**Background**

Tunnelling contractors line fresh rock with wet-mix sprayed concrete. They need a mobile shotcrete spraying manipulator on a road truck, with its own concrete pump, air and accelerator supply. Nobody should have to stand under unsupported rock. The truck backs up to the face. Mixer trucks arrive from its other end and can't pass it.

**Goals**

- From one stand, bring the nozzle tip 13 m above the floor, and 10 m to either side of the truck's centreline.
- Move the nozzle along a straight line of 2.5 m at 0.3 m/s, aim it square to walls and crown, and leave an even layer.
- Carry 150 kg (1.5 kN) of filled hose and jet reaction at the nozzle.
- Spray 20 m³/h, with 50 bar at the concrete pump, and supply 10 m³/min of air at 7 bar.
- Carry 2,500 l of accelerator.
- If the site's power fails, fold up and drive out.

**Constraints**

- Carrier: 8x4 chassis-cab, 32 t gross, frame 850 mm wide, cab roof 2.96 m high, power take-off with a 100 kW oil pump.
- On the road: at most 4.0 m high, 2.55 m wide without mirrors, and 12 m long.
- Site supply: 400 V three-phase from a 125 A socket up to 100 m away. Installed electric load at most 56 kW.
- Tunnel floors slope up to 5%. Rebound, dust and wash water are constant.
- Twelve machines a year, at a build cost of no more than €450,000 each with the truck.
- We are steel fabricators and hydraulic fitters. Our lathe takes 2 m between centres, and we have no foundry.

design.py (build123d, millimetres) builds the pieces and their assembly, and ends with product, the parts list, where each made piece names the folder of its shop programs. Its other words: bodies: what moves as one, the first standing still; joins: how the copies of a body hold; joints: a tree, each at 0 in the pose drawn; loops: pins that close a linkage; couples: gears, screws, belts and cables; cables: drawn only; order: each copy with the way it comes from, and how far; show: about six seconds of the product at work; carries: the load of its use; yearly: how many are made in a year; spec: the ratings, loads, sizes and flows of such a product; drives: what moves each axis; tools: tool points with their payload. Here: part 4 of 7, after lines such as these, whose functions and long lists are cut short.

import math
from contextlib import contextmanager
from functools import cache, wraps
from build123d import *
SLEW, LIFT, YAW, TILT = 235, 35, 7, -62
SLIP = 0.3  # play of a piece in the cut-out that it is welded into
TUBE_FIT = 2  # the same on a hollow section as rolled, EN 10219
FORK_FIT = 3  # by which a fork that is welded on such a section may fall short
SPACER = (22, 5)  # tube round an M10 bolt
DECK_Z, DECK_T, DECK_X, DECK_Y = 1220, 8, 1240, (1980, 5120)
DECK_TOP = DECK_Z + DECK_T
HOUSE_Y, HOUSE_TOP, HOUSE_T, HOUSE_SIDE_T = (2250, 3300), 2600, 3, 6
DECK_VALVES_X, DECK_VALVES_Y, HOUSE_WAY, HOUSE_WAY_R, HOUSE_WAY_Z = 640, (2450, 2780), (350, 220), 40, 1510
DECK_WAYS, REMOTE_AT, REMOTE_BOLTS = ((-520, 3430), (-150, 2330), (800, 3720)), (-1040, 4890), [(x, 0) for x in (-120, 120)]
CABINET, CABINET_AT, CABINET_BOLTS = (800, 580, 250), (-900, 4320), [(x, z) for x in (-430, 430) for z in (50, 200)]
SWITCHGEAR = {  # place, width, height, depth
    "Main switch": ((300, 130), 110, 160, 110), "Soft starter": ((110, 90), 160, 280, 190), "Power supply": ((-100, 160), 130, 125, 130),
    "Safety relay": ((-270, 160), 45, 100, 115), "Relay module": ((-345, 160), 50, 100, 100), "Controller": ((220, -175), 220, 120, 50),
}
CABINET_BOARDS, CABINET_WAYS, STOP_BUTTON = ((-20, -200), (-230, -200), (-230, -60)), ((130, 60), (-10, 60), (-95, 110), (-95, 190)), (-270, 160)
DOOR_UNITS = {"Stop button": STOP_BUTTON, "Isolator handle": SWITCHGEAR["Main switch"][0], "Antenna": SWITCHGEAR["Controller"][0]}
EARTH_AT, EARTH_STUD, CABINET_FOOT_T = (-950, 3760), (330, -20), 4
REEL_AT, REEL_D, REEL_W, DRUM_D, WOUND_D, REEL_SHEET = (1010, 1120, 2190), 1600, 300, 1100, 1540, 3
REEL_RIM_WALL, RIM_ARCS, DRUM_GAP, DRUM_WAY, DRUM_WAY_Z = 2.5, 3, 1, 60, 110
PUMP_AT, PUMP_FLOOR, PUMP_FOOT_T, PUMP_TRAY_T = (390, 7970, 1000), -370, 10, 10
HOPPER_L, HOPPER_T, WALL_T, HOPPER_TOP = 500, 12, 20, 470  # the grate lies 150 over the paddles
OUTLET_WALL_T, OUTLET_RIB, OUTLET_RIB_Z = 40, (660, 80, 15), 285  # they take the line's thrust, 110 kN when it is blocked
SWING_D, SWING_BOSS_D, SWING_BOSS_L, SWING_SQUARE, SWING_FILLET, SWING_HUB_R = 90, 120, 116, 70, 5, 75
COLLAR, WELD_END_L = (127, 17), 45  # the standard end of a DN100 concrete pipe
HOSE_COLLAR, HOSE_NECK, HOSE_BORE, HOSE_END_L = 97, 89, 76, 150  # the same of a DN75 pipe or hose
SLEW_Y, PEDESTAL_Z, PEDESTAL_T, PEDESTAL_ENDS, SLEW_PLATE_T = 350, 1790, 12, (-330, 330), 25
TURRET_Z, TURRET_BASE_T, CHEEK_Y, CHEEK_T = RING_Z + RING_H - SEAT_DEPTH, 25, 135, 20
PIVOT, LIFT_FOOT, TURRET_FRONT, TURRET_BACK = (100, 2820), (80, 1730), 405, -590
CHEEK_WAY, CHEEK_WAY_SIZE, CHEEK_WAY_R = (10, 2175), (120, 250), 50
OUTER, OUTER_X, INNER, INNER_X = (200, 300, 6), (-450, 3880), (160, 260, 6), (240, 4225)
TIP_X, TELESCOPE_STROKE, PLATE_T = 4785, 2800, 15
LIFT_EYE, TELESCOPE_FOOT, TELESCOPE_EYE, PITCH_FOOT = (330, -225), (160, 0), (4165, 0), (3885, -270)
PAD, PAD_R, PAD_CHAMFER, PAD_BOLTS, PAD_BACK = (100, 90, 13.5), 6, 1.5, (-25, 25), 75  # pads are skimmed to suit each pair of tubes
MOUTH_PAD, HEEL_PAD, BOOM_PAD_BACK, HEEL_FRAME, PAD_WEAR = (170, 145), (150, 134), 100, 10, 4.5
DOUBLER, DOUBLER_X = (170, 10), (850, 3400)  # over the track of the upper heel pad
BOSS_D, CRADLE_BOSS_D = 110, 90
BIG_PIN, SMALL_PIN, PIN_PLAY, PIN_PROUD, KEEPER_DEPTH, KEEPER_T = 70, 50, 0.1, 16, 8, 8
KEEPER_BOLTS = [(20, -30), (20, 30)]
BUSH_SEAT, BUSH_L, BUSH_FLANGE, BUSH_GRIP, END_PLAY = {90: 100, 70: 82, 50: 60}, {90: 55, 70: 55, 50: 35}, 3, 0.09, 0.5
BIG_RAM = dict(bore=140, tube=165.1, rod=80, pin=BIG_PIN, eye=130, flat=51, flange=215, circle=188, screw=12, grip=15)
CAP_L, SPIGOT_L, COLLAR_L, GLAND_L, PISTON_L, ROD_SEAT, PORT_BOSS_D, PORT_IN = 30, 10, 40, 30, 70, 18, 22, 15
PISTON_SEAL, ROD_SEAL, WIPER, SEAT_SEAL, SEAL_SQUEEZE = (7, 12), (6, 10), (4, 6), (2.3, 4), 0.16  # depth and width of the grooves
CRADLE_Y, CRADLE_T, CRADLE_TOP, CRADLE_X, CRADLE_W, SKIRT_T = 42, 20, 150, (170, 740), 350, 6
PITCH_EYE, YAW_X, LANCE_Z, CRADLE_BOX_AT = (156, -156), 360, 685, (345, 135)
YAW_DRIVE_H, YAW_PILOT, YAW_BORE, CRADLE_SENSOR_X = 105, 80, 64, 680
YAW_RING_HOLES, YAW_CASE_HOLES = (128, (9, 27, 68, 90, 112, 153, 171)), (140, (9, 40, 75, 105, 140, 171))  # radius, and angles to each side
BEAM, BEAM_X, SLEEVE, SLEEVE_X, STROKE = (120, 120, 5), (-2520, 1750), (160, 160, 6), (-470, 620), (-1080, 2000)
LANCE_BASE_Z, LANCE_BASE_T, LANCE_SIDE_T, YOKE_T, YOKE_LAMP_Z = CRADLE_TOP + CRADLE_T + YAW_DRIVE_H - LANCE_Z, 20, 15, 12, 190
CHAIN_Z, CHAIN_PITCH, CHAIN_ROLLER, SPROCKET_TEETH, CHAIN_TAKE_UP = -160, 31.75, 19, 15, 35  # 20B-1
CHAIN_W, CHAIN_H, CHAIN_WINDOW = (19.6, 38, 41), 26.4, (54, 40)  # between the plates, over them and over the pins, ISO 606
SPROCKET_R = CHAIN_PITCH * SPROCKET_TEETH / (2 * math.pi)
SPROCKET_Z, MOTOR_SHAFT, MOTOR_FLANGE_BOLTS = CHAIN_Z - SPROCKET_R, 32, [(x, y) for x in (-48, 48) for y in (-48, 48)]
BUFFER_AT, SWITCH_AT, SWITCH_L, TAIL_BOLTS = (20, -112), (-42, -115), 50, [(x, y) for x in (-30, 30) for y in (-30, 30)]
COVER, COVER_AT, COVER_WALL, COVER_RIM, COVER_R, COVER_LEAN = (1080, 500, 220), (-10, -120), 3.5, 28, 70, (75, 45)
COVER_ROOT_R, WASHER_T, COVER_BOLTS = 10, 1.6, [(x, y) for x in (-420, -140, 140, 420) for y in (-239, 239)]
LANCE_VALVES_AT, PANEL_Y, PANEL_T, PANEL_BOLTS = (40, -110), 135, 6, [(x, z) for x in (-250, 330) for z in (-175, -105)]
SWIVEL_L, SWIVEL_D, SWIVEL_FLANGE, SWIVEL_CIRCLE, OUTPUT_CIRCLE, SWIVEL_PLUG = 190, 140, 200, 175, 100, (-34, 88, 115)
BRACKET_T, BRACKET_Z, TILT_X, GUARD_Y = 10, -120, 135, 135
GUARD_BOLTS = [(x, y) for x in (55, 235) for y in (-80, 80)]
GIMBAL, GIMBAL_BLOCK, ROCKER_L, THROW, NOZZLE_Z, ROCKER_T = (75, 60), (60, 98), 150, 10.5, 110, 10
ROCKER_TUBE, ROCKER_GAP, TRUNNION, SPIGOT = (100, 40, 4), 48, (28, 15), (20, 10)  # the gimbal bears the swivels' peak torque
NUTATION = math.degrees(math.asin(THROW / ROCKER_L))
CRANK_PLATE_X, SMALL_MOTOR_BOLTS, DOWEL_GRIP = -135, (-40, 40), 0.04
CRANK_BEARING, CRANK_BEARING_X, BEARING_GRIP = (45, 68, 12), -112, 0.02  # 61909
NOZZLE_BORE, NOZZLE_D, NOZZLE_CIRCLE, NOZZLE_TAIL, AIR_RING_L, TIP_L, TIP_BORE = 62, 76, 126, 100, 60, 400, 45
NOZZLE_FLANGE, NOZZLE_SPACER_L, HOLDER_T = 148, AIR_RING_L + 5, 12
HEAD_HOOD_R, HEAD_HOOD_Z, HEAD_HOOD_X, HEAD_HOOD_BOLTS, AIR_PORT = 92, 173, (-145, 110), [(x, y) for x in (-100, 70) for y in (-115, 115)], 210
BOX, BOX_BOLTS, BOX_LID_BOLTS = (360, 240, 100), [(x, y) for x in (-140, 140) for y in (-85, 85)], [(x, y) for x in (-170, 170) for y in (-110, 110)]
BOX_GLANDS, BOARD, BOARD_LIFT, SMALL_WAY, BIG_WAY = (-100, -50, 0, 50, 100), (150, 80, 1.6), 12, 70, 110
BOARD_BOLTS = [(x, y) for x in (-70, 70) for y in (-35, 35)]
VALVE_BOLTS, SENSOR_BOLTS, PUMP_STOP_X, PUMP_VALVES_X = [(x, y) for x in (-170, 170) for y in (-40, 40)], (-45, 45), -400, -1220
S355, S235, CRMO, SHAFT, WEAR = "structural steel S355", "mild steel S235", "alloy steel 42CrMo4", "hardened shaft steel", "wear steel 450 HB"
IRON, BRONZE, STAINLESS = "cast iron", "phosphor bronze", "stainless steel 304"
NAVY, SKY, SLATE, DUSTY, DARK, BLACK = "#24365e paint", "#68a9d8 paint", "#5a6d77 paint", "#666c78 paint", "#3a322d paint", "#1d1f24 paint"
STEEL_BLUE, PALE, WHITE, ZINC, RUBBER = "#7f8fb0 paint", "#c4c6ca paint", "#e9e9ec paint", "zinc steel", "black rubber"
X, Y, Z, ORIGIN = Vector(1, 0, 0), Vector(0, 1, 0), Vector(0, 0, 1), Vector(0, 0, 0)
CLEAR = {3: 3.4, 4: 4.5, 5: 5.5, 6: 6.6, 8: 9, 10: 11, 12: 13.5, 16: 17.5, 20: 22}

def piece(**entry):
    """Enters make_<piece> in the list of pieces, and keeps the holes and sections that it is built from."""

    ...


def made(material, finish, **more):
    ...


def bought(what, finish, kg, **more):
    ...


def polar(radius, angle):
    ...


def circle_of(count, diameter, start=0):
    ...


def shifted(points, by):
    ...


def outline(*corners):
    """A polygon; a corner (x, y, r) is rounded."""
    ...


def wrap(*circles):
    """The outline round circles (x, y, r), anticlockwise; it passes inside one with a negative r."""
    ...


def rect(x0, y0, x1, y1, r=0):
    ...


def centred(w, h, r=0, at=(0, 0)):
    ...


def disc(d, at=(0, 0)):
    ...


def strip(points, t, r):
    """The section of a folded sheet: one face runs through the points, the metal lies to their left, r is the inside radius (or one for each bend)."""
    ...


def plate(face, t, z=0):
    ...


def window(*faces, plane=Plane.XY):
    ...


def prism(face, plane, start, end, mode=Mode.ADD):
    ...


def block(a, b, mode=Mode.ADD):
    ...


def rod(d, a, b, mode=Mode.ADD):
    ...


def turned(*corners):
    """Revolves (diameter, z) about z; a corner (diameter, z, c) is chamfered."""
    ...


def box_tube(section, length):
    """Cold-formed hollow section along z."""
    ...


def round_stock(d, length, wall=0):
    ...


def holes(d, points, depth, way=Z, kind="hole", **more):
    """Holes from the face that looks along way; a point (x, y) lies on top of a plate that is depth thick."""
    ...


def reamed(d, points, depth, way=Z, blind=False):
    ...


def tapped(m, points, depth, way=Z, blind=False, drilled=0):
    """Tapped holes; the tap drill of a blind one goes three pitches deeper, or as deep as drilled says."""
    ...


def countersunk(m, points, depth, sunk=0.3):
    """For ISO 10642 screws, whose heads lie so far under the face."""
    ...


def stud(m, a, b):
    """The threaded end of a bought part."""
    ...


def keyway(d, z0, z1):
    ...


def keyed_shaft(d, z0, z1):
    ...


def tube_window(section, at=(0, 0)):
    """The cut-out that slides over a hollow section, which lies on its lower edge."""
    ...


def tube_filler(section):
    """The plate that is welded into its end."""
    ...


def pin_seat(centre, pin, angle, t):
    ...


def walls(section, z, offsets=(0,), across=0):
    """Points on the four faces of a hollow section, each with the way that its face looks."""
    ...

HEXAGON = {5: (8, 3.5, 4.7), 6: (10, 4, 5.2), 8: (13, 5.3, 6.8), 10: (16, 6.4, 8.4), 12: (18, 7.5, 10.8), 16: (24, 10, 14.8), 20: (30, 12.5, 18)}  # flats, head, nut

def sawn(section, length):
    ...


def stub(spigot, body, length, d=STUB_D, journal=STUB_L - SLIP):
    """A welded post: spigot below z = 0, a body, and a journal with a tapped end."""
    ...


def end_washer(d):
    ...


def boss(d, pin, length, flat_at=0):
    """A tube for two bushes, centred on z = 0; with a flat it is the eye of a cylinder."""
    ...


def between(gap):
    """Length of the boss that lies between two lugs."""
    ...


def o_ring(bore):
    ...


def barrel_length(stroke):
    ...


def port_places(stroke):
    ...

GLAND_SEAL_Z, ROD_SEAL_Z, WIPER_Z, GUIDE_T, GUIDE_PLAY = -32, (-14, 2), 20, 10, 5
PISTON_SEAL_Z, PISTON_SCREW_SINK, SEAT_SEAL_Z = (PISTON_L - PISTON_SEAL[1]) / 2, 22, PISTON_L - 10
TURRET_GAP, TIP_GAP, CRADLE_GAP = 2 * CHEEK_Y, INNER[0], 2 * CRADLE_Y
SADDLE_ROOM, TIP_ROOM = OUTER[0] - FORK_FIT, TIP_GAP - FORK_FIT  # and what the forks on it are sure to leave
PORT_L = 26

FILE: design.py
@made(S355, NAVY)
def make_boom_tail_plate():
    with BuildPart() as part:
        plate(centred(OUTER[0] - 6, OUTER[1] - 6, 9), 6)
        window(centred(130, 70, 30, (0, 95)))
    return part.part


@made(S355, NAVY)
def make_boom_collar():
    with BuildPart() as part:
        plate(centred(OUTER[0] + 50, OUTER[1] + 50, 30), PLATE_T)
        window(tube_window(OUTER))
    return part.part


HOSE_EYE = (185, -200)


@made(S355, NAVY)
def make_hose_hanger():
    with BuildPart() as part:
        plate(wrap((-95, -145, 30), (HOSE_EYE[0] - 45, HOSE_EYE[1], 52), (HOSE_EYE[0] + 45, HOSE_EYE[1], 52), (95, 160, 30), (-95, 160, 30)), 10)
        window(tube_window(OUTER), centred(DOUBLER[0] + TUBE_FIT, 2 * (DOUBLER[1] + TUBE_FIT), 1, (0, OUTER[1] / 2)), centred(150, 64, 30, HOSE_EYE))
    return part.part


@made(S355, NAVY)
def make_inner_boom():
    (w, h, wall), x0 = INNER, INNER_X[0]
    with BuildPart() as part:
        box_tube(INNER, INNER_X[1] - x0)
        for way in (X, -X):
            holes(SMALL_PIN + 2, [way * w / 2 + Z * (TELESCOPE_EYE[0] - x0)], wall, way)
        for points, way in walls((w, h), BOOM_PAD_BACK, PAD_BOLTS):
            tapped(6, points, wall, way)
    return part.part


@made(S355, NAVY)
def make_tip_cheek():
    start = OUTER_X[1] + MOUTH_PAD[1] + 10
    with BuildPart() as part:
        plate(wrap((*PITCH_FOOT, 62), (4060, -262, 62), (TIP_X, 0, 70), (TIP_X - 230, 60, 90), (start + 20, 95, 20), (start - 25, -180, -25)), PLATE_T)
        pin_seat((TIP_X, 0), SMALL_PIN, 180, PLATE_T)
        pin_seat(TELESCOPE_EYE, SMALL_PIN, 90, PLATE_T)
        pin_seat(PITCH_FOOT, SMALL_PIN, 0, PLATE_T)
    return part.part


# An end plate and two roofs, the lower one upside down, close the fork to a box, which bears the twist of the yawed lance
TIP_BOX_T, TIP_BOX_H = 6, 164  # its floor clears the pitch cylinder
TIP_BOX_X, TIP_BOX_Z = (INNER_X[1] + TIP_BOX_T, TIP_X - 220), INNER[1] / 2 - INNER[2] - TIP_BOX_H / 2
TIP_DRAIN_D, TIP_DRAINS = 16, [(0, -110), (0, -15)]  # drain of the boom, vent of the box


@made(S355, NAVY)
def make_tip_end_plate():
    with BuildPart() as part:
        plate(centred(TIP_GAP, INNER[1] - TIP_BOX_T), TIP_BOX_T)
        holes(TIP_DRAIN_D, TIP_DRAINS, TIP_BOX_T)
    return part.part


@made(S355, NAVY)
def make_tip_roof():
    back, front = TIP_BOX_X
    with BuildPart() as part:
        plate(strip([(front, 0), (front, TIP_BOX_H / 2), (back, TIP_BOX_H / 2)], TIP_BOX_T, 15), TIP_GAP, -TIP_GAP / 2)
    return part.part


def bronze_pad(size, bolts):
    with BuildPart() as part:
        plate(centred(*size, PAD_R), PAD[2])
        chamfer(part.faces().sort_by(Axis.Z)[-1].edges(), PAD_CHAMFER)
        tapped(10, bolts, PAD[2])
    return part.part


@made(BRONZE, "bronze")
def make_slide_pad():
    return bronze_pad(PAD[:2], [(x, 0) for x in PAD_BOLTS])


@made(BRONZE, "bronze")
def make_mouth_pad():
    return bronze_pad(MOUTH_PAD, [(0, y) for y in PAD_BOLTS])


@made(S355, NAVY)
def make_heel_frame():
    """Two of them take the heel pads' drag."""
    w, h, wall = INNER
    with BuildPart() as part:
        plate(centred(w + 2 * HEEL_FRAME, h + 2 * HEEL_FRAME, 2 * wall + HEEL_FRAME), HEEL_FRAME)
        window(tube_window(INNER))
    return part.part


@made("PA6", "white plastic")
def make_heel_pad():
    with BuildPart() as part:
        plate(centred(*HEEL_PAD, PAD_R), PAD[2])
        chamfer(part.faces().sort_by(Axis.Z)[-1].edges(), PAD_CHAMFER)
        countersunk(6, [(x, 0) for x in PAD_BOLTS], PAD[2], PAD_WEAR)
    return part.part


# ---------------------------------------------------------------- cradle

YAW_DRIVE = "twin-worm slew drive 9 inch, 62:1, 9.6 kNm rated, with two orbital motors and encoder"
SKIRT_X, SKIRT_Z = (290, 670), -125
YAW_BOLTS, YAW_CASE_BOLTS = ([polar(r, s * a) for a in angles for s in (1, -1)] for r, angles in (YAW_RING_HOLES, YAW_CASE_HOLES))


@made(S355, BLACK)
def make_cradle_plate():
    with BuildPart() as part:
        nose = (SKIRT_X[1] - 15, SKIRT_Z + 23, 15), (SKIRT_X[1] + 20, 20, -20), (CRADLE_X[1] - 25, 55, 15)
        plate(wrap((0, 0, 62), (*PITCH_EYE, 62), (265, SKIRT_Z - 22, -30), *nose, (CRADLE_X[1] - 10, CRADLE_TOP), (CRADLE_X[0] + 10, CRADLE_TOP)), CRADLE_T)
        window(disc(CRADLE_BOSS_D + SLIP))
        pin_seat(PITCH_EYE, SMALL_PIN, 90, CRADLE_T)
    return part.part


@made(S355, BLACK)
def make_cradle_boss():
    return boss(CRADLE_BOSS_D, SMALL_PIN, between(TIP_ROOM))


@bought("pack of three shim rings 50 x 62 x 0.5, DIN 988", "steel", 0.012)
def make_cradle_shims():
    """As many go in as the fork has room for."""
    with BuildPart() as part:
        plate(disc(62), FORK_FIT / 2)
        window(disc(SMALL_PIN + 0.1))
    return part.part

@made(S355, BLACK)
def make_cradle_top():
    y = CRADLE_W / 2 - SKIRT_T
    with BuildPart() as part:
        plate(rect(CRADLE_X[0], -y, CRADLE_X[1], y, 25), CRADLE_T)
        reamed(YAW_PILOT, [(YAW_X, 0)], CRADLE_T)
        holes(CLEAR[16], shifted(YAW_CASE_BOLTS, (YAW_X, 0)), CRADLE_T)
        tapped(5, [(CRADLE_SENSOR_X, y, CRADLE_T) for y in SENSOR_BOLTS], 10, blind=True)
    return part.part


CRADLE_EYE = (-400, 215)


@made(S355, BLACK)
def make_hose_eye():
    with BuildPart() as part:
        plate(wrap((*CRADLE_EYE, 88), (-110, CRADLE_TOP - 10, 30)), 15)
        window(disc(126, CRADLE_EYE))
    return part.part


@made(S235, BLACK)
def make_cradle_skirt():
    y, top = CRADLE_W / 2, CRADLE_BOX_AT[1] + BOX[1] / 2
    with BuildPart() as part:
        plate(strip([(-y, CRADLE_TOP + 12), (-y, SKIRT_Z), (y, SKIRT_Z), (y, top)], SKIRT_T, 6), SKIRT_X[1] - CRADLE_X[0], CRADLE_X[0])
        block((-y - 1, SKIRT_Z - 1, 0), (y + 1, 20, SKIRT_X[0]), Mode.SUBTRACT)
        block((-y - 1, 0, 0), (0, top, SKIRT_X[0]), Mode.SUBTRACT)
        holes(32, [(v, SKIRT_Z, YAW_X + u) for u, v in YAW_CASE_BOLTS if YAW_X + u > SKIRT_X[0]], SKIRT_T, -Y)
        tapped(6, [(y, z, x) for x, z in shifted(BOX_BOLTS, CRADLE_BOX_AT)], SKIRT_T, X)
    return part.part


@bought(YAW_DRIVE, BLACK, 52)
def make_yaw_drive_case():
    with BuildPart() as part:
        turned((YAW_BORE, -10, 2), (YAW_PILOT - 0.1, -10, 1), (YAW_PILOT - 0.1, 0), (320, 0), (320, 70), (250.2, 70), (250.2, 35), (YAW_BORE, 35))
        for s in (1, -1):
            rod(96, (s * 195, 150, 50), (s * 195, -150, 50))  # worm
            block((s * 130, -90, 5), (s * 195, 90, 68))
            rod(84, (s * 195, -150, 50), (s * 195, -300, 50))  # motor
        tapped(16, [(*p, 0) for p in YAW_CASE_BOLTS], 28, -Z)
    return part.part


@bought(YAW_DRIVE, "blackened steel", 14)
def make_yaw_drive_ring():
    with BuildPart() as part:
        turned((YAW_BORE, 35), (250, 35), (250, 70.5), (292, 70.5), (292, YAW_DRIVE_H), (YAW_PILOT - 0.1, YAW_DRIVE_H), (YAW_PILOT - 0.1, YAW_DRIVE_H + 10, 1), (YAW_BORE, YAW_DRIVE_H + 10, 2))
        tapped(16, [(*p, YAW_DRIVE_H) for p in YAW_BOLTS], 28)
    return part.part


# ---------------------------------------------------------------- lance

ORBITAL, CHAIN_RACK = "orbital motor 250 cm3, 700 Nm, with brake and holding valve", "roller chain rack set 20B-1 with sprocket z15"
STROKE_MOTOR = "orbital motor 250 cm3, 700 Nm, with brake, holding valve and absolute CAN encoder, 24 V 50 mA"
SLEEVE_PADS = (SLEEVE_X[0] + PAD_BACK, SLEEVE_X[1] - PAD_BACK)
LANCE_SIDE_Y, HEAD_FLANGE_T, TAIL_PLATE_T = SLEEVE[0] / 2 + LANCE_SIDE_T, 20, 20


@made(S355, BLACK)
def make_lance_base():
    with BuildPart() as part:
        plate(disc(320), LANCE_BASE_T)
        reamed(YAW_PILOT, [(0, 0)], LANCE_BASE_T)
        holes(CLEAR[16], YAW_BOLTS, LANCE_BASE_T)
    return part.part


@made(S355, BLACK)
def make_lance_side():
    z = LANCE_BASE_Z + LANCE_BASE_T
    with BuildPart() as part:
        plate(outline((-120, z), (120, z), (400, -180, 60), (400, 40, 15), (-320, 40, 15), (-320, -180, 60)), LANCE_SIDE_T)
        window(disc(83, (0, SPROCKET_Z)))
        tapped(12, shifted(MOTOR_FLANGE_BOLTS, (0, SPROCKET_Z)), LANCE_SIDE_T)
        tapped(10, PANEL_BOLTS, LANCE_SIDE_T)
    return part.part


@made(S355, NAVY)
def make_lance_sleeve():
    with BuildPart() as part:
        box_tube(SLEEVE, SLEEVE_X[1] - SLEEVE_X[0])
        for x in SLEEVE_PADS:
            for points, way in walls(SLEEVE[:2], x - SLEEVE_X[0], PAD_BOLTS):
                holes(CLEAR[10], points, SLEEVE[2], way)
    return part.part


SHOE_T = 15


@made(S355, BLACK)
def make_chain_shoe():
    """Backs the rollers over the sprocket, so that the chain can't ride up."""
    top, low = -SLEEVE[1] / 2, CHAIN_Z + CHAIN_ROLLER / 2 + SLIP
    with BuildPart() as part:
        plate(outline((-130, top), (-130, low + 10, 5), (-80, low, 100), (80, low, 100), (130, low + 10, 5), (130, top)), SHOE_T)
    return part.part


@made(S355, "#27333f paint")
def make_lance_yoke():
    with BuildPart() as part:
        plate(outline((-130, -205, 40), (130, -205, 40), (130, 120, 40), (70, 255, 30), (-70, 255, 30), (-130, 120, 40)), YOKE_T)
        window(tube_window(SLEEVE), centred(*CHAIN_WINDOW, 6, (0, CHAIN_Z)))
        tapped(10, [(0, YOKE_LAMP_Z)], YOKE_T)
        tapped(18, [SWITCH_AT], YOKE_T)
    return part.part


@made(S355, DARK)
def make_lance_beam():
    return sawn(BEAM, BEAM_X[1] - BEAM_X[0])


def beam_end(t, side):
    holes(CLEAR[16], [(0, CHAIN_Z)], t)
    tapped(10, [(side * BUFFER_AT[0], BUFFER_AT[1])], t)


@made(S355, DARK)
def make_head_flange():
    with BuildPart() as part:
        plate(wrap((0, CHAIN_Z + 15, 50), (0, 0, 105)), HEAD_FLANGE_T)
        tapped(10, circle_of(6, SWIVEL_CIRCLE), HEAD_FLANGE_T)
        beam_end(HEAD_FLANGE_T, 1)
    return part.part


@made(S355, DARK)
def make_beam_plug():
    with BuildPart() as part:
        plate(tube_filler(BEAM), 15)
        tapped(10, TAIL_BOLTS, 15)
    return part.part


@made(S355, DARK)
def make_beam_tail_plate():
    with BuildPart() as part:
        plate(rect(-70, CHAIN_Z - 35, 70, 70, 15), TAIL_PLATE_T)
        holes(CLEAR[10], TAIL_BOLTS, TAIL_PLATE_T)
        beam_end(TAIL_PLATE_T, -1)
    return part.part


@bought("rubber buffer 60 x 45, M10 stud", RUBBER, 0.2, material="rubber NR")
def make_buffer():
    with BuildPart() as part:
        plate(disc(60), 45)
        stud(10, (0, 0, 0), (0, 0, -15))
    return part.part


@bought("ultrasonic proximity switch M18 x 1, set to 100, with lock nut, 24 V 30 mA", "nickel", 0.06)
def make_proximity_switch():
    """It stands so low that the buffer is solid before an end plate reaches it."""
    with BuildPart() as part:
        stud(18, (0, 0, 6), (0, 0, -SWITCH_L))
        with BuildSketch():
            RegularPolygon(12, 6, major_radius=False)
        extrude(amount=4)
    return part.part


@bought(CHAIN_RACK, "#4b443e paint", 16)
def make_lance_chain():
    x0, x1 = BEAM_X[0] + CHAIN_TAKE_UP, BEAM_X[1]
    with BuildPart() as part:
        for s in (-1, 1):
            block((x0, s * CHAIN_W[0] / 2, -CHAIN_H / 2), (x1, s * CHAIN_W[1] / 2, CHAIN_H / 2))
        with Locations(*(Plane.XZ.shift_origin((k * CHAIN_PITCH, 0, 0)) for k in range(int(x0 / CHAIN_PITCH) + 2, int(x1 / CHAIN_PITCH) - 1))):
            Cylinder(CHAIN_ROLLER / 2, CHAIN_W[0])
            Cylinder(5, CHAIN_W[2])
        for x, s, t in ((x0, -1, CHAIN_TAKE_UP + TAIL_PLATE_T), (x1, 1, HEAD_FLANGE_T)):
            block((x, -14, -14), (x - s * 30, 14, 14))
            stud(16, (x, 0, 0), (x + s * (t + 18), 0, 0))
    return part.part


MOTOR_SHOULDER, MOTOR_SHAFT_END, ORBITAL_L, ENCODER = 45, 98, 200, (58, 45)


@bought(CHAIN_RACK, "blackened steel", 2.8)
def make_sprocket():
    with BuildPart() as part:
        plate(disc(2 * SPROCKET_R + 12), 18, LANCE_SIDE_Y - 9)
        window(*(disc(CHAIN_ROLLER + 3, p) for p in circle_of(SPROCKET_TEETH, 2 * SPROCKET_R)))
        plate(disc(62), LANCE_SIDE_Y - MOTOR_SHOULDER, MOTOR_SHOULDER)
        window(disc(MOTOR_SHAFT))
        keyway(MOTOR_SHAFT, 0, 2 * LANCE_SIDE_Y)
    return part.part


def orbital_case(encoder=0):
    with BuildPart() as part:
        plate(centred(126, 126, 15), 15, -15)
        plate(disc(82.5), 8)
        plate(disc(104), ORBITAL_L, -ORBITAL_L)
        block((-35, 40, -170), (35, 80, -90))
        if encoder:
            plate(disc(ENCODER[0]), encoder, -ORBITAL_L - encoder)
        rod(40.2, (0, 0, 8), (0, 0, -50), Mode.SUBTRACT)
        holes(CLEAR[12], [(*p, -15) for p in MOTOR_FLANGE_BOLTS], 15, -Z)
    return part.part


def orbital_output(longer=0):
    with BuildPart() as part:
        plate(disc(40), MOTOR_SHOULDER + longer + 50, -50)
        keyed_shaft(MOTOR_SHAFT, MOTOR_SHOULDER + longer, MOTOR_SHAFT_END + longer)
        tapped(10, [(0, 0, MOTOR_SHAFT_END + longer)], 22)
    return part.part


@bought(ORBITAL, BLACK, 14)
def make_orbital_motor():
    return orbital_case()


@bought(ORBITAL, "steel", 1.5)
def make_orbital_shaft():
    return orbital_output(OUTLET_WALL_T - WALL_T)


@bought(STROKE_MOTOR, BLACK, 14.5)
def make_stroke_motor():
    return orbital_case(ENCODER[1])


@bought(STROKE_MOTOR, "steel", 1.5)
def make_stroke_shaft():
    return orbital_output()


@made(S235, ZINC)
def make_panel_spacer():
    with BuildPart() as part:
        round_stock(SPACER[0], PANEL_Y - LANCE_SIDE_Y, SPACER[1])
    return part.part


PANEL_WAYS = ((-340, -260), (350, -260))


@made(S235, NAVY)
def make_valve_panel():
    with BuildPart() as part:
        plate(centred(*COVER[:2], 10, COVER_AT), PANEL_T)
        window(*(disc(BIG_WAY, p) for p in PANEL_WAYS))
        holes(CLEAR[10], PANEL_BOLTS, PANEL_T)
        holes(CLEAR[8], shifted(VALVE_BOLTS, LANCE_VALVES_AT), PANEL_T)
        tapped(6, shifted(COVER_BOLTS, COVER_AT), PANEL_T)
    return part.part


def cover_form(wall, base):
    """The cover's inside on a base of that thickness, or with a wall its outside."""
    (length, height, depth), top = COVER, COVER[2] - COVER_WALL + wall
    size = lambda z: [s - 2 * COVER_RIM - 2 * lean * z / depth + 2 * (wall - COVER_WALL) * math.hypot(1, lean / depth) for s, lean in zip((length, height), COVER_LEAN)]
    with BuildPart() as part:
        loft([Pos(0, 0, z) * centred(*size(z)) for z in (wall - 0.5, top)], ruled=True)
        fillet([e for e in part.edges() if e.center().Z > wall], COVER_R - COVER_WALL + wall)
        plate(centred(length, height), base + wall, -base)
        rim = [f for f in part.faces().filter_by(Plane.XY) if abs(f.center().Z - wall) < 0.01][0]
        fillet(rim.inner_wires()[0].edges(), COVER_ROOT_R - wall)
    return part.part


@made("ASA", "#1d56b4 plastic")
def make_lance_cover():
    with BuildPart() as part:
        add(cover_form(COVER_WALL, 0))
        add(cover_form(0, 5), mode=Mode.SUBTRACT)
        holes(CLEAR[6], COVER_BOLTS, COVER_WALL)
    return part.part


@bought("large washer 6.4 x 18, ISO 7093", ZINC, 0.003)
def make_cover_washer():
    with BuildPart() as part:
        plate(disc(18), WASHER_T)
        window(disc(6.4))
    return part.part


# ---------------------------------------------------------------- head

SWIVEL, SMALL_MOTOR, BALL_JOINT = "hydraulic swivel actuator 360 deg, 900 Nm, with holding valves and absolute CAN encoder, 24 V 50 mA", "orbital motor 32 cm3, 50 Nm", "spherical plain bearing GE12"
SEALED_BEARING = "ball bearing 61909-2RS, 45 x 68 x 12"
ROLL_X = BEAM_X[1] + HEAD_FLANGE_T + SWIVEL_L
TILT_Z, TILT_PLATE_T = BRACKET_Z + BRACKET_T + SWIVEL_L, 15
OUTPUT_BOLTS = circle_of(6, OUTPUT_CIRCLE, 30)


@bought(SWIVEL, NAVY, 14)
def make_swivel_case():
    with BuildPart() as part:
        turned((0, 0), (SWIVEL_FLANGE, 0), (SWIVEL_FLANGE, 15), (SWIVEL_D, 15), (SWIVEL_D, SWIVEL_L - 20), (100.2, SWIVEL_L - 20), (100.2, 60), (0, 60))
        block((-20, 60, 40), (20, 106, 130))  # holding valves
        rod(24, (0, *SWIVEL_PLUG[1:]), SWIVEL_PLUG)  # the encoder's plug
        holes(CLEAR[10], circle_of(6, SWIVEL_CIRCLE), 15)
    return part.part


@bought(SWIVEL, "steel", 6)
def make_swivel_output():
    with BuildPart() as part:
        turned((0, 60), (100, 60), (100, SWIVEL_L - 19.5), (130, SWIVEL_L - 19.5), (130, SWIVEL_L, 1), (0, SWIVEL_L))
        tapped(10, [(*p, SWIVEL_L) for p in OUTPUT_BOLTS], 18)
    return part.part


def tilt_case_bolts():
    return shifted(circle_of(6, SWIVEL_CIRCLE, 30), (TILT_X, 0))


@made(S355, NAVY)
def make_roll_bracket():
    with BuildPart() as part:
        plate(strip([(0, 70), (0, BRACKET_Z), (255, BRACKET_Z)], BRACKET_T, 15), SWIVEL_FLANGE + 8, -SWIVEL_FLANGE / 2 - 4)
        holes(CLEAR[10], [(BRACKET_T, z, y) for y, z in OUTPUT_BOLTS], BRACKET_T, X)
        tapped(10, [(x, BRACKET_Z + BRACKET_T, y) for x, y in tilt_case_bolts()], BRACKET_T, Y)
        tapped(8, [(x, BRACKET_Z + BRACKET_T, y) for x, y in GUARD_BOLTS], BRACKET_T, Y)
    return part.part


@made(S235, NAVY)
def make_head_guard():
    z, back, front, top = BRACKET_Z - 3, -165, 290, 72
    with BuildPart() as part:
        plate(strip([(-GUARD_Y, top), (-GUARD_Y, z), (GUARD_Y, z), (GUARD_Y, top)], 3, 12), front - back, back)
        window(outline((0, back - 1), (top + 1, back - 1), (top + 1, -40)), outline((top + 1, front - 40), (top + 1, front + 1), (20, front + 1)), plane=Plane.YZ)
        holes(CLEAR[8], [(y, z, x) for x, y in GUARD_BOLTS], 3, -Y)
        holes(CLEAR[10], [(y, z, x) for x, y in tilt_case_bolts()], 3, -Y)  # clear the tips of the swivel's screws
    return part.part


@made(S355, NAVY)
def make_tilt_plate():
    with BuildPart() as part:
        plate(rect(HEAD_HOOD_X[0] - 5, -132, HEAD_HOOD_X[1] + 5, 132, 12), TILT_PLATE_T)
        holes(CLEAR[10], OUTPUT_BOLTS, TILT_PLATE_T)
        holes(20 + SLIP, [(GIMBAL[0], 0)], TILT_PLATE_T)
        tapped(6, HEAD_HOOD_BOLTS, TILT_PLATE_T)
    return part.part


@made(S355, NAVY)
def make_crank_plate():
    with BuildPart() as part:
        plate(outline((-58, TILT_PLATE_T), (58, TILT_PLATE_T), (58, GIMBAL[1] + 32, 20), (-58, GIMBAL[1] + 32, 20)), 8)
        reamed(34, [(0, GIMBAL[1])], 8)
        tapped(8, [(y, GIMBAL[1]) for y in SMALL_MOTOR_BOLTS], 8)
    return part.part


@made(S355, NAVY)
def make_bearing_plate():
    """Takes the nozzle's load off the small motor's shaft."""
    with BuildPart() as part:
        plate(wrap((-58, TILT_PLATE_T), (58, TILT_PLATE_T), (0, GIMBAL[1], 46)), CRANK_BEARING[2])
        reamed(CRANK_BEARING[1] - BEARING_GRIP, [(0, GIMBAL[1])], CRANK_BEARING[2])
    return part.part


def bearing_ring(bore, d):
    with BuildPart() as part:
        turned((bore, 0, 0.5), (d, 0, 0.5), (d, CRANK_BEARING[2], 0.5), (bore, CRANK_BEARING[2], 0.5))
    return part.part


@bought(SEALED_BEARING, "steel", 0.08)
def make_crank_bearing():
    return bearing_ring(sum(CRANK_BEARING[:2]) / 2 + 0.1, CRANK_BEARING[1])


@bought(SEALED_BEARING, "steel", 0.05)
def make_crank_bearing_ring():
    return bearing_ring(CRANK_BEARING[0], sum(CRANK_BEARING[:2]) / 2)


BLOCK_H, GIMBAL_POST_D, ROCKER_ARM_T = 44, 40, 10


@made(S355, "steel")
def make_gimbal_post():
    return stub(TILT_PLATE_T - 2, GIMBAL_POST_D + 12, GIMBAL[1] - BLOCK_H / 2 - TILT_PLATE_T, GIMBAL_POST_D, BLOCK_H + SLIP)


@made(S235, ZINC)
def make_gimbal_washer():
    return end_washer(GIMBAL_POST_D + 14)


@made(BRONZE, "bronze")
def make_gimbal_block():
    side_y, seat = GIMBAL_BLOCK[1] / 2, SPIGOT[1] + 0.5
    with BuildPart() as part:
        plate(centred(*GIMBAL_BLOCK, PAD_R), BLOCK_H)
        chamfer(part.faces().sort_by(Axis.Z)[-1].edges(), PAD_CHAMFER)
        reamed(GIMBAL_POST_D, [(0, 0)], BLOCK_H)
        for way in (Y, -Y):
            reamed(SPIGOT[0], [way * side_y + Z * BLOCK_H / 2], seat, way, blind=True)
            tapped(8, [way * (side_y - seat) + Z * BLOCK_H / 2], side_y - seat - GIMBAL_POST_D / 2 + 1, way)
    return part.part


@made(BRONZE, "bronze")
def make_trunnion():
    """Its spigot takes the shear; the screw only holds it in."""
    (d, length), spigot, collar_z = TRUNNION, SPIGOT[0] - 0.05, (ROCKER_TUBE[0] - GIMBAL_BLOCK[1]) / 2 + ROCKER_ARM_T + SLIP
    with BuildPart() as part:
        turned((8.5, -SPIGOT[1]), (spigot, -SPIGOT[1], 0.5), (spigot, 0), (d - PIN_PLAY, 0, 0.5), (d - PIN_PLAY, collar_z), (d + 10, collar_z), (d + 10, length, 0.5), (8.5, length))
    return part.part


ROCKER_ROOT = ROCKER_T / 2 - ROCKER_L


@made(S355, NAVY)
def make_rocker_arm():
    r = TRUNNION[0] / 2 + 10
    with BuildPart() as part:
        plate(wrap((ROCKER_ROOT, -r), (0, 0, r), (ROCKER_ROOT, r)), ROCKER_ARM_T)
        reamed(TRUNNION[0], [(0, 0)], ROCKER_ARM_T)
    return part.part


@made(S355, NAVY)
def make_rocker_tube():
    """Between the arms, it carries the hose's twist to the trunnions."""
    return sawn(ROCKER_TUBE, -ROCKER_ROOT - ROCKER_GAP)


NOZZLE_BOLTS = circle_of(6, NOZZLE_CIRCLE)


@made(S355, NAVY)
def make_rocker_plate():
    with BuildPart() as part:
        plate(wrap((-48, -10, 20), (48, -10, 20), (0, NOZZLE_Z, NOZZLE_FLANGE / 2 + 1)), ROCKER_T)
        window(disc(NOZZLE_D + 0.5, (0, NOZZLE_Z)))
        reamed(22 - DOWEL_GRIP, [(0, 0)], ROCKER_T)
        holes(CLEAR[8], shifted(NOZZLE_BOLTS, (0, NOZZLE_Z)), ROCKER_T)
    return part.part


@bought(BALL_JOINT, "steel", 0.01)
def make_ball_seat():
    with BuildPart() as part:
        plate(disc(22), 7, -3.5)
        Sphere(9.02, mode=Mode.SUBTRACT)
    return part.part


@bought(BALL_JOINT, "steel", 0.008)
def make_ball():
    with BuildPart() as part:
        Sphere(9)
        Box(20, 20, 10, mode=Mode.INTERSECT)
        window(disc(12))
    return part.part


ECCENTRIC_L, CRANK_SHOULDER, CRANK_PIN = 45, 13, (12, 30)


@made(S355, ZINC)
def make_eccentric():
    d = CRANK_BEARING[0] + BEARING_GRIP
    with BuildPart() as part:
        turned((0, 0), (d, 0, 1), (d, ECCENTRIC_L, 1), (0, ECCENTRIC_L))
        reamed(16, [(0, 0, 0)], 21, -Z, blind=True)
        reamed(CRANK_PIN[0] - DOWEL_GRIP, [(THROW, 0, ECCENTRIC_L)], 12, blind=True)
        tapped(8, [(0, d / 2, 10)], 16, Y)
    return part.part


@piece(bought="ISO2338 12x30")
def make_crank_pin():
    with BuildPart() as part:
        plate(disc(CRANK_PIN[0]), CRANK_PIN[1])
    return part.part


@bought(SMALL_MOTOR, BLACK, 2)
def make_nutation_motor():
    with BuildPart() as part:
        plate(wrap((0, SMALL_MOTOR_BOLTS[0], 12), (0, 0, 30), (0, SMALL_MOTOR_BOLTS[1], 12), (0, 0, 30)), 8, -8)
        plate(disc(59), 112, -112)
        plate(disc(33.9), 6)
        rod(20.2, (0, 0, 6), (0, 0, -30), Mode.SUBTRACT)
        holes(CLEAR[8], [(0, y, -8) for y in SMALL_MOTOR_BOLTS], 8, -Z)
    return part.part


@bought(SMALL_MOTOR, "steel", 0.13)
def make_nutation_shaft():
    with BuildPart() as part:
        plate(disc(20), CRANK_SHOULDER + 30, -30)
        plate(disc(15.97), 20, CRANK_SHOULDER)
        block((-9, 6, CRANK_SHOULDER + 2), (9, 9, CRANK_SHOULDER + 21), Mode.SUBTRACT)
    return part.part


AIR_Z, O_RING_Z, O_RING_BORE = ROCKER_T + AIR_RING_L / 2, (ROCKER_T + 9, ROCKER_T + AIR_RING_L - 9), 71


@made(S355, ZINC)
def make_nozzle_body():
    collar_z = COLLAR[1] - NOZZLE_TAIL
    grooves = [c for z in O_RING_Z for c in ((NOZZLE_D, z - 2), (O_RING_BORE + 0.2, z - 2), (O_RING_BORE + 0.2, z + 2), (NOZZLE_D, z + 2))]
    with BuildPart() as part:
        turned((HOSE_BORE, -NOZZLE_TAIL), (HOSE_COLLAR, -NOZZLE_TAIL, 1), (HOSE_COLLAR, collar_z), (HOSE_NECK, collar_z), (HOSE_NECK, collar_z + 16), (HOSE_COLLAR, collar_z + 16), (HOSE_COLLAR, -12),
               (NOZZLE_FLANGE, -12), (NOZZLE_FLANGE, 0), (NOZZLE_D, 0), *grooves, (NOZZLE_D, 90, 1.5), (NOZZLE_BORE, 90), (NOZZLE_BORE, 0))
        tapped(8, [(*p, 0) for p in NOZZLE_BOLTS], 12)
        for x, y in circle_of(6, NOZZLE_D):
            holes(10, [(x, y, AIR_Z)], (NOZZLE_D - NOZZLE_BORE) / 2 + 1, Vector(x, y).normalized())
    return part.part


@piece(bought="ORING 71x3")
def make_air_seal():
    return o_ring(O_RING_BORE)


@made(S355, ZINC)
def make_air_ring():
    bore = NOZZLE_D + 0.1
    with BuildPart() as part:
        turned((bore, 0, 1), (108, 0, 1), (108, AIR_RING_L, 1), (bore, AIR_RING_L, 1), (bore, AIR_RING_L - 16), (86, AIR_RING_L - 16), (86, 16), (bore, 16))
        tapped(24, [(54, 0, AIR_RING_L / 2)], 14, X)
    return part.part


TIP_INSIDE = ((NOZZLE_D + 0.6, 0), (NOZZLE_D + 0.1, 20.5), (NOZZLE_BORE, 20.5), (TIP_BORE, TIP_L))
TIP_OUTSIDE = ((TIP_BORE + 10, TIP_L), (NOZZLE_BORE + 10, 34), (86, 26), (87, 6), (103.6, 6), (104, 0))


@bought("polyurethane shotcrete nozzle tip, 62 to 45 mm", "#6f6b62 plastic", 0.65, material="TPU")
def make_nozzle_tip():
    with BuildPart() as part:
        turned(*TIP_INSIDE, *TIP_OUTSIDE)
    return part.part


@bought("steel hexagon spacer M8 x 65, stud and thread", ZINC, 0.07)
def make_nozzle_spacer():
    """Six of them clamp the body to the rocker, steel on steel, and stop the holder where it squeezes the tip's flange by 1."""
    with BuildPart() as part:
        with BuildSketch():
            RegularPolygon(HEXAGON[8][0] / 2, 6, major_radius=False)
        extrude(amount=NOZZLE_SPACER_L)
        stud(8, (0, 0, 0), (0, 0, -20))
        tapped(8, [(0, 0, NOZZLE_SPACER_L)], 18)
    return part.part


@made(S235, ZINC)
def make_tip_holder():
    with BuildPart() as part:
        plate(disc(NOZZLE_FLANGE), HOLDER_T)
        window(disc(88))
        holes(CLEAR[8], NOZZLE_BOLTS, HOLDER_T)
    return part.part


@bought("mixing tee for air and accelerator, with check valves, M24 x 2", "stainless steel", 0.3)
def make_mixing_tee():
    with BuildPart() as part:
        plate(disc(28), TEE_L)
        rod(18, (0, 0, TEE_BRANCH), (40, 0, TEE_BRANCH))
        stud(24, (0, 0, 0), (0, 0, -9))
        window(disc(16))
        rod(8, (0, 0, TEE_BRANCH), (40, 0, TEE_BRANCH), Mode.SUBTRACT)
    return part.part


AIR_WAY, TEE_L, TEE_BRANCH = (-40, 115), 120, 95


@made(S235, NAVY)
def make_head_hood():
    r, z, top, t = HEAD_HOOD_R, TILT_PLATE_T, HEAD_HOOD_Z + HEAD_HOOD_R, 3
    with BuildPart() as part:
        plate(strip([(-132, z), (-r, z), (-r, top), (r, top), (r, z), (132, z)], t, (4, r, r, 4)), HEAD_HOOD_X[1] - HEAD_HOOD_X[0], HEAD_HOOD_X[0])
        holes(CLEAR[6], [(y, z + t, x) for x, y in HEAD_HOOD_BOLTS], t, Y)
        holes(70, [(-r - t, AIR_WAY[1], AIR_WAY[0])], t, -X)
    return part.part


# ---------------------------------------------------------------- electrics


@bought("control cabinet 800 x 580 x 250, IP66, with mounting plate and glands", PALE, 34)
def make_cabinet():
    w, h, d = CABINET
    with BuildPart() as part:
        plate(centred(w, h), d)
        block((3 - w / 2, 3 - h / 2, 14), (w / 2 - 3, h / 2 - 3, d), Mode.SUBTRACT)
        for s in (-1, 1):
            block((s * w / 2, -h / 2, 20), (s * (w / 2 + 55), CABINET_FOOT_T - h / 2, d - 20))
            for y in (-h / 2, h / 2 - 24):
                block((s * w / 2, y, 14), (s * (w / 2 - 24), y + 24, d))
        holes(CLEAR[8], [(x, CABINET_FOOT_T - h / 2, z) for x, z in CABINET_BOLTS], CABINET_FOOT_T, Y)
        tapped(6, [(*p, d) for p in door_screws()], 16)
        tapped(5, [(x, y + s * (size / 2 + 10), 14) for (x, y), _, size, _ in SWITCHGEAR.values() for s in (-1, 1)], 12)
        for at in CABINET_BOARDS:
            board_posts(at, 14)
        for p in CABINET_WAYS:
            rod(64, (w / 2, *p), (w / 2 + 25, *p))  # gland
        holes(46, [(w / 2 + 25, *p) for p in CABINET_WAYS], 28, X)
        rod(12, (*EARTH_STUD, 14), (*EARTH_STUD, 34))
        rod(12, (w / 2, -200, 50), (w / 2 + 15, -200, 50))  # outer earth stud
    return part.part


def grommet(hole, t):
    with BuildPart() as part:
        turned((hole - 10, -3, 1), (hole + 6, -3, 2), (hole + 6, 0), (hole, 0), (hole, t), (hole + 6, t), (hole + 6, t + 3, 2), (hole - 10, t + 3, 1))
    return part.part


@bought("open grommet for a hole of 70 in 3 mm", RUBBER, 0.015, material="rubber EPDM")
def make_small_grommet():
    return grommet(SMALL_WAY, 3)


@bought("open grommet for a hole of 60 in 4 mm", RUBBER, 0.01, material="rubber EPDM")
def make_drum_grommet():
    return grommet(DRUM_WAY, 4)


@bought("open grommet for a hole of 110 in 3 mm", RUBBER, 0.025, material="rubber EPDM")
def make_disc_grommet():
    return grommet(BIG_WAY, REEL_SHEET)


@bought("open grommet for a hole of 110 in 6 mm", RUBBER, 0.025, material="rubber EPDM")
def make_big_grommet():
    return grommet(BIG_WAY, PANEL_T)


@bought("open grommet for a hole of 110 in 8 mm", RUBBER, 0.03, material="rubber EPDM")
def make_deck_grommet():
    return grommet(BIG_WAY, DECK_T)


def edge_trim(size, r, t):
    grown = lambda by: centred(size[0] + 2 * by, size[1] + 2 * by, r + by)
    with BuildPart() as part:
        plate(grown(0), t)
        for z in (-3, t):
            plate(grown(4), 3, z)
        window(grown(-4))
    return part.part


@bought("edge trim for 3 mm sheet, 1 m", RUBBER, 0.08, material="rubber EPDM")
def make_housing_trim():
    return edge_trim(HOUSE_WAY, HOUSE_WAY_R, HOUSE_T)


@bought("edge trim for 20 mm plate, 0.6 m", RUBBER, 0.09, material="rubber EPDM")
def make_cheek_trim():
    return edge_trim(CHEEK_WAY_SIZE, CHEEK_WAY_R, CHEEK_T)


def door_screws():
    return [(x * (CABINET[0] / 2 - 12), y * (CABINET[1] / 2 - 12)) for x in (-1, 1) for y in (-1, 1)]


def board_posts(at, z):
    for p in shifted(BOARD_BOLTS, at):
        rod(6, (*p, z), (*p, z + BOARD_LIFT))
    tapped(3, [(*p, z + BOARD_LIFT) for p in shifted(BOARD_BOLTS, at)], 9)

@bought("cabinet door 800 x 580 with gasket", PALE, 9)
def make_cabinet_door():
    with BuildPart() as part:
        plate(centred(*CABINET[:2], 4), 6)
        holes(CLEAR[6], door_screws(), 6)
        for x, y in DOOR_UNITS.values():
            tapped(5, [(x + s, y) for s in SENSOR_BOLTS], 6)
            window(disc(12, (x, y)))
        rod(12, (*EARTH_STUD, 0), (*EARTH_STUD, -15))
    return part.part


@bought("earth stud M8 with lug", "brass", 0.03)
def make_earth_stud():
    with BuildPart() as part:
        plate(disc(18), 20)
        stud(8, (0, 0, 0), (0, 0, -DECK_T))
    return part.part


def switchgear(name):
    _, w, h, d = SWITCHGEAR[name]
    with BuildPart() as part:
        plate(centred(30, h + 36, 4), 4)
        plate(centred(w, h, 4), 0.7 * d)
        plate(centred(w, 0.6 * h, 4), d)
        holes(CLEAR[5], [(0, s * (h / 2 + 10)) for s in (-1, 1)], 4)
    return part.part


@bought("circuit breaker with isolator and residual current trip, 3 x 125 A 400 V, overload trip set to 110 A", "grey plastic", 2)
def make_main_switch():
    return switchgear("Main switch")


@bought("soft starter 55 kW 400 V with line contactor", "grey plastic", 6)
def make_soft_starter():
    return switchgear("Soft starter")


@bought("power supply 400 V to 24 V 40 A, fused, with a second input for the truck's 24 V", "aluminium", 2.5)
def make_power_supply():
    return switchgear("Power supply")


@bought("two-channel safety relay 24 V with contactor 25 A", "yellow plastic", 0.4)
def make_safety_relay():
    return switchgear("Safety relay")


@bought("CAN relay module, five fused outputs of 24 V 15 A", "grey plastic", 0.4)
def make_relay_module():
    return switchgear("Relay module")


@bought("mobile CAN controller with radio receiver, 24 V 10 W", "black plastic", 1.2)
def make_controller():
    return switchgear("Controller")


def eared(w, h, d):
    """A small unit on a plate with two screw holes."""
    plate(centred(110, 30, 6), 4)
    plate(centred(w, h, 8), d)
    holes(CLEAR[5], [(x, 0) for x in SENSOR_BOLTS], 4)


@bought("emergency stop button in a box, two channels, IP66", "red plastic", 0.3)
def make_stop_button():
    with BuildPart() as part:
        eared(68, 68, 50)
        plate(disc(22), 15, 50)
        plate(disc(40), 12, 62)
    return part.part


@bought("door handle for the isolator, lockable, with shaft", "red plastic", 0.3)
def make_isolator_handle():
    with BuildPart() as part:
        eared(66, 66, 14)
        plate(centred(18, 64, 6), 42)
        rod(8, (0, 0, 0), (0, 0, 14 + SWITCHGEAR["Main switch"][3] - CABINET[2] - 6))
    return part.part


@bought("flat radio antenna, IP67", "black plastic", 0.1)
def make_antenna():
    with BuildPart() as part:
        eared(60, 60, 20)
    return part.part


@bought("radio remote console with two joysticks and emergency stop", "yellow plastic", 2)
def make_remote_console():
    with BuildPart() as part:
        plate(centred(280, 160, 25), 110)
        for x in (-80, 80):
            rod(24, (x, 0, 110), (x, 0, 175))
        rod(40, (0, -40, 110), (0, -40, 135))
    return part.part


@bought("holder for the remote console", "black plastic", 0.6)
def make_remote_holder():
    with BuildPart() as part:
        plate(centred(292, 172, 31), 70)
        prism(centred(284, 164, 27), Plane.XY, 12, 70, Mode.SUBTRACT)
        holes(CLEAR[8], REMOTE_BOLTS, 12)
        holes(24, [(*p, 12) for p in REMOTE_BOLTS], 8)
    return part.part


@bought("CAN inclinometer 24 V 40 mA, IP67", "black plastic", 0.25)
def make_inclinometer():
    with BuildPart() as part:
        eared(60, 55, 28)
    return part.part


@bought("CAN draw-wire sensor 5 m, 24 V 60 mA, IP67", "black plastic", 0.9)
def make_wire_sensor():
    with BuildPart() as part:
        eared(70, 110, 65)
    return part.part


@bought("enclosure 360 x 240 x 110, IP66, with glands", PALE, 3)
def make_node_box():
    w, h, d = BOX
    with BuildPart() as part:
        plate(centred(w, h, 10), d)
        block((4 - w / 2, 4 - h / 2, 4), (w / 2 - 4, h / 2 - 4, d), Mode.SUBTRACT)
        for p in BOX_LID_BOLTS:
            rod(18, (*p, 0), (*p, d))
        for x in BOX_GLANDS:
            rod(28, (x, -h / 2, 50), (x, -h / 2 - 18, 50))
        holes(16, [(x, -h / 2 - 18, 50) for x in BOX_GLANDS], 22, -Y)
        holes(CLEAR[6], BOX_BOLTS, 4)
        tapped(4, [(*p, d) for p in BOX_LID_BOLTS], 14)
        board_posts((0, 0), 4)
    return part.part


@bought("enclosure lid 360 x 240 with gasket", PALE, 1)
def make_node_lid():
    with BuildPart() as part:
        plate(centred(*BOX[:2], 10), 8)
        chamfer(part.faces().sort_by(Axis.Z)[-1].edges(), 2)
        holes(CLEAR[4], BOX_LID_BOLTS, 8)
    return part.part


@made("FR4", "green plastic")
def make_valve_board():
    with BuildPart() as part:
        plate(centred(*BOARD[:2]), BOARD[2])
        holes(3.2, BOARD_BOLTS, BOARD[2])
    return part.part


# ---------------------------------------------------------------- links, and the words of the order of assembly

PLACES, BODIES, LINKS, JOINS, STEPS, JOINTS, LOOPS, DRIVES, COUPLES = {}, {}, {}, [], [[]], [], [], [], []
TRAVEL = 300


def aim(point, way, x=None):
    """A place whose z looks along way."""
    return Plane(origin=point, z_dir=way, x_dir=x).location


def side(y):
    """For a plate that stands in the xz plane with its far face at y."""
    return Pos(0, y, 0) * Rot(90, 0, 0)


def sides(inner, t):
    return side(inner + t), side(-inner)


def across(x, y=0, z=0):
    """For a plate that is square to x, or a tube along it."""
    return aim((x, y, z), X, Y)


def join(kind, these, those):
    JOINS.extend([a, b, kind] for a in these for b in those)


def join_each(kind, these, those):
    JOINS.extend([a, b, kind] for a, b in zip(these, those))


@contextmanager
def group(name):
    """What is put inside is built aside first."""
    STEPS.append([])
    yield ["@" + name]
    steps = STEPS.pop()
    STEPS[-1].append({"group": name, "steps": steps})


class Link:
    """A body, and a frame in which its pieces are placed."""

    def __init__(self, name, frame=Location()):
        self.name, self.frame = name, frame
        BODIES.setdefault(name, [])
        LINKS.setdefault(name, self)

    def on(self, place, name=None):
        return Link(name or self.name, self.frame * place)

    def at(self, *point):
        return [round(v, 3) for v in (self.frame * Pos(*point)).position]

    def way(self, way):
        return [round(v, 7) for v in (self.frame * Pos(way)).position - self.frame.position]

    def add(self, name, *places):
        count = len(PLACES.setdefault(name, []))
        PLACES[name] += [self.frame * p for p in places or [Location()]]
        copies = [f"{name}-{k + 1}" for k in range(count, len(PLACES[name]))]
        BODIES[self.name] += copies
        return copies

    def fit(self, copies, way=Z, travel=TRAVEL, path=None, **more):
        STEPS[-1].append({"put": list(copies), **(more or ({"path": [self.way(p) for p in path]} if path else {"from": self.way(way), "travel": travel}))})
        return copies

    def put(self, name, *places, way=Z, travel=TRAVEL, path=None, **joins):
        copies = self.fit(self.add(name, *places), way, travel, path)
        for kind, others in joins.items():
            join(kind, copies, others)
        return copies

    def screws(self, name, points, way=Z, z=0, aside=None):
        """Screws or nuts whose bearing faces lie at the points and look away from way; aside gives the moves that bring one over its hole."""
        length = int(name.partition("x")[2] or 30)
        if aside:
            return [c for p in points for c in self.put(name, aim((*p, z)[:3], way), path=[way * (length + 2), *aside(*p[:2])])]
        return self.put(name, *(aim((*p, z)[:3], way) for p in points), way=way, travel=length + 2)

    def joint(self, name, kind, moves, at, axis, span=None, **more):
        JOINTS.append({"name": name, "type": kind, "on": self.name, "moves": moves.name, "at": self.at(*at), "axis": self.way(axis), **({"range": list(span)} if span else {}), **more})

    def loop(self, other, at, axis, **more):
        LOOPS.append({"between": [other.name, self.name], "at": self.at(*at), "axis": self.way(axis), **more})

    def bushes(self, pin, seat, centre, way, length):
        name = {SWING_D: "Swing bush", BIG_PIN: "Big bush", SMALL_PIN: "Small bush"}[pin]
        for s in (1, -1):
            self.put(name, aim(Vector(centre) + way * s * length / 2, way * s), way=way * s, travel=BUSH_L[pin] + 5, press=seat)

    def pin(self, name, d, centre, span, angle):
        """A pin along y, and its keeper plate on the side that angle names."""
        x, z = polar(1, angle)
        pin = self.on(aim((centre[0], -span / 2, centre[1]), Y, (x, 0, z)))
        pin.put(name, travel=span + 20)
        pin.put("Grease nipple", Rot(180, 0, 0), way=-Z, travel=10)
        keeper = pin.on(Pos(d / 2 - KEEPER_DEPTH + 0.2, 0, span))
        keeper.put("Keeper", way=X, travel=20)
        keeper.screws("Bolt M10x20", KEEPER_BOLTS, z=KEEPER_T)

    def unit(self, name, screw, points, z=4, **how):
        """A bought unit or a cover, put on along z and screwed down."""
        copies = self.put(name, **how)
        self.screws(screw, points, z=z)
        return copies

    def plug(self, name, tube, at, way, x=X):
        self.put(name, aim(at, way, x), way=way, travel=60, press=[tube])

    def pad(self, holder, at, way, along, travel=20, name="Tank pad"):
        self.put(name, aim(at, way, along), way=way, travel=travel, glue=holder)

    def sensor(self, name, travel=80):
        return self.unit(name, "Screw M5x10", [(x, 0) for x in SENSOR_BOLTS], travel=travel)

    def stop_button(self):
        """On a sheet of 3 mm."""
        ears = [(x, 0) for x in SENSOR_BOLTS]
        self.unit("Stop button", "Screw M5x12", ears)
        self.screws("Nut M5", ears, -Z, -3)

    def board(self, z):
        self.on(Pos(0, 0, z + BOARD_LIFT)).unit("Valve board", "Screw M3x8", BOARD_BOLTS, BOARD[2], travel=BOX[2])

    def node(self, screw):
        self.unit("Node box", screw, BOX_BOLTS)
        self.on(Rot(0, 0, 180)).board(4)
        self.on(Pos(0, 0, BOX[2])).unit("Node lid", "Screw M4x20", BOX_LID_BOLTS, 8, travel=50)


def drive(joint, by, rated, peak, speed, brake=True):  # on cylinders and swivels the brake is a holding valve, on the yaw drive its worms
    DRIVES.append({"joint": joint, "by": by, "rated": rated, "peak": peak, "speed": speed, "brake": brake})


def strut(link, name, foot, eye_at, y=0):
    """Barrel and rod of a cylinder between two points in the link's xz plane, and the distance between these."""
    run = Vector(eye_at[0] - foot[0], eye_at[1] - foot[1])
    place = Pos(foot[0], y, foot[1]) * Rot(0, -math.degrees(math.atan2(run.Y, run.X)), 0)
    return link.on(place, name + " barrel"), link.on(place * Pos(run.length, 0, 0), name + " rod"), run.length


def cylinder(case, ram_rod, length, name, ram, stroke_closed, gaps, ports, guide=0):
    """Builds a made cylinder aside; x runs from its foot to its eye, and ports is the side of its ports."""
    size, (stroke, closed) = "Big" if ram is BIG_RAM else "Small", stroke_closed
    along = lambda link, x: link.on(aim((x, 0, 0), X, ports))
    tube_x = ram["flat"] + CAP_L
    head, piston_x = along(case, tube_x + barrel_length(stroke) + COLLAR_L), tube_x + SPIGOT_L + 1 - closed
    with group(f"{name.lower()} cylinder") as whole:
        tube = along(case, tube_x).put(f"{name} barrel")
        cap = along(case, ram["flat"]).put(f"{size} cap", way=-Z, weld=tube)
        head.put(f"{size} collar", Pos(0, 0, -COLLAR_L), weld=tube)
        foot = case.put(f"{name} foot", aim(ORIGIN, Y, X), way=-X, weld=cap)
        mouths = [along(case, tube_x).on(aim((ram["bore"] / 2 + 2.5, 0, z), X, Z)) for z in port_places(stroke)]
        for mouth in mouths:
            mouth.put("Oil port", weld=tube)
        case.bushes(ram["pin"], foot, ORIGIN, Y, between(gaps[0]))
        with group(f"{name.lower()} ram") as inside:
            bar = along(ram_rod, piston_x + PISTON_L - ROD_SEAT).put(f"{name} rod")
            lug = ram_rod.put(f"{name} eye", aim(ORIGIN, Y, -X), way=X, weld=bar)
            ram_rod.bushes(ram["pin"], lug, ORIGIN, Y, between(gaps[1]))
            with group(f"{name.lower()} gland") as sealed:
                head.put(f"{size} gland")
                head.put(f"{size} piston seal", Pos(0, 0, GLAND_SEAL_Z), way=-Z, travel=30)
                for z, way in zip(ROD_SEAL_Z, (-Z, Z)):
                    head.put(f"{size} rod seal", Pos(0, 0, z), way=way, travel=50)
                head.put(f"{size} wiper", Pos(0, 0, WIPER_Z), travel=50)
                if guide:
                    head.put("Barrel guide", Pos(0, 0, GLAND_L))
            head.fit(sealed, -Z, stroke + 200)
            plunger = along(ram_rod, piston_x)
            with group(f"{name.lower()} piston") as ringed:
                plug = plunger.put(f"{size} piston")
                plunger.put(f"{size} seat seal", Pos(0, 0, SEAT_SEAL_Z + SEAT_SEAL[1] / 2), travel=30)
                plunger.put(f"{size} piston seal", Pos(0, 0, PISTON_SEAL_Z), way=-Z, travel=60)
            plunger.fit(ringed, -Z)
            plunger.screws("Screw M20x70", [(0, 0, PISTON_SCREW_SINK)], -Z)
        head.fit(inside, Z, stroke + 200)
        head.screws(f"Screw M{ram['screw']}x{GLAND_L + guide + ram['grip']}", circle_of(8, ram["circle"], 22.5), z=GLAND_L + guide, aside=lambda x, y: [Vector(x, y) * 4])
        mouths[0].put("Holding valve", Pos(0, 0, PORT_L), travel=30)
    return whole, tube + plug, (round(closed - length, 1), round(closed + stroke - length, 1))


truck = Link("truck")
slew_axis = truck.on(Pos(0, SLEW_Y, 0))
turret = slew_axis.on(Rot(0, 0, SLEW), "turret")
boom = turret.on(Pos(PIVOT[0], 0, PIVOT[1]) * Rot(0, -LIFT, 0), "boom")
stage = boom.on(Location(), "inner boom")
cradle = stage.on(Pos(TIP_X, 0, 0) * Rot(0, LIFT, 0), "cradle")
housing = cradle.on(Pos(YAW_X, 0, LANCE_Z) * Rot(0, 0, YAW), "lance housing")
lance = housing.on(Location(), "lance")
roller = lance.on(Pos(ROLL_X, 0, 0), "roll bracket")
tilter = roller.on(Pos(TILT_X, 0, TILT_Z) * Rot(0, 0, TILT), "tilt plate")
gimbal = tilter.on(Pos(GIMBAL[0], 0, GIMBAL[1]), "gimbal")
rocker = gimbal.on(Rot(0, NUTATION, 0), "nozzle")
reel = truck.on(across(*REEL_AT), "reel")
pump = truck.on(Pos(*PUMP_AT))
deck = truck.on(Pos(0, 0, DECK_TOP))
deck_valves = [deck.on(Pos(DECK_VALVES_X, y)) for y in DECK_VALVES_Y]
pump_valves, lance_valves = pump.on(Pos(PUMP_VALVES_X, 0, 3)), housing.on(aim((LANCE_VALVES_AT[0], PANEL_Y + PANEL_T, LANCE_VALVES_AT[1]), Y, -X))
cabinet = truck.on(aim((*CABINET_AT, DECK_TOP + CABINET[1] / 2), -X, -Y))
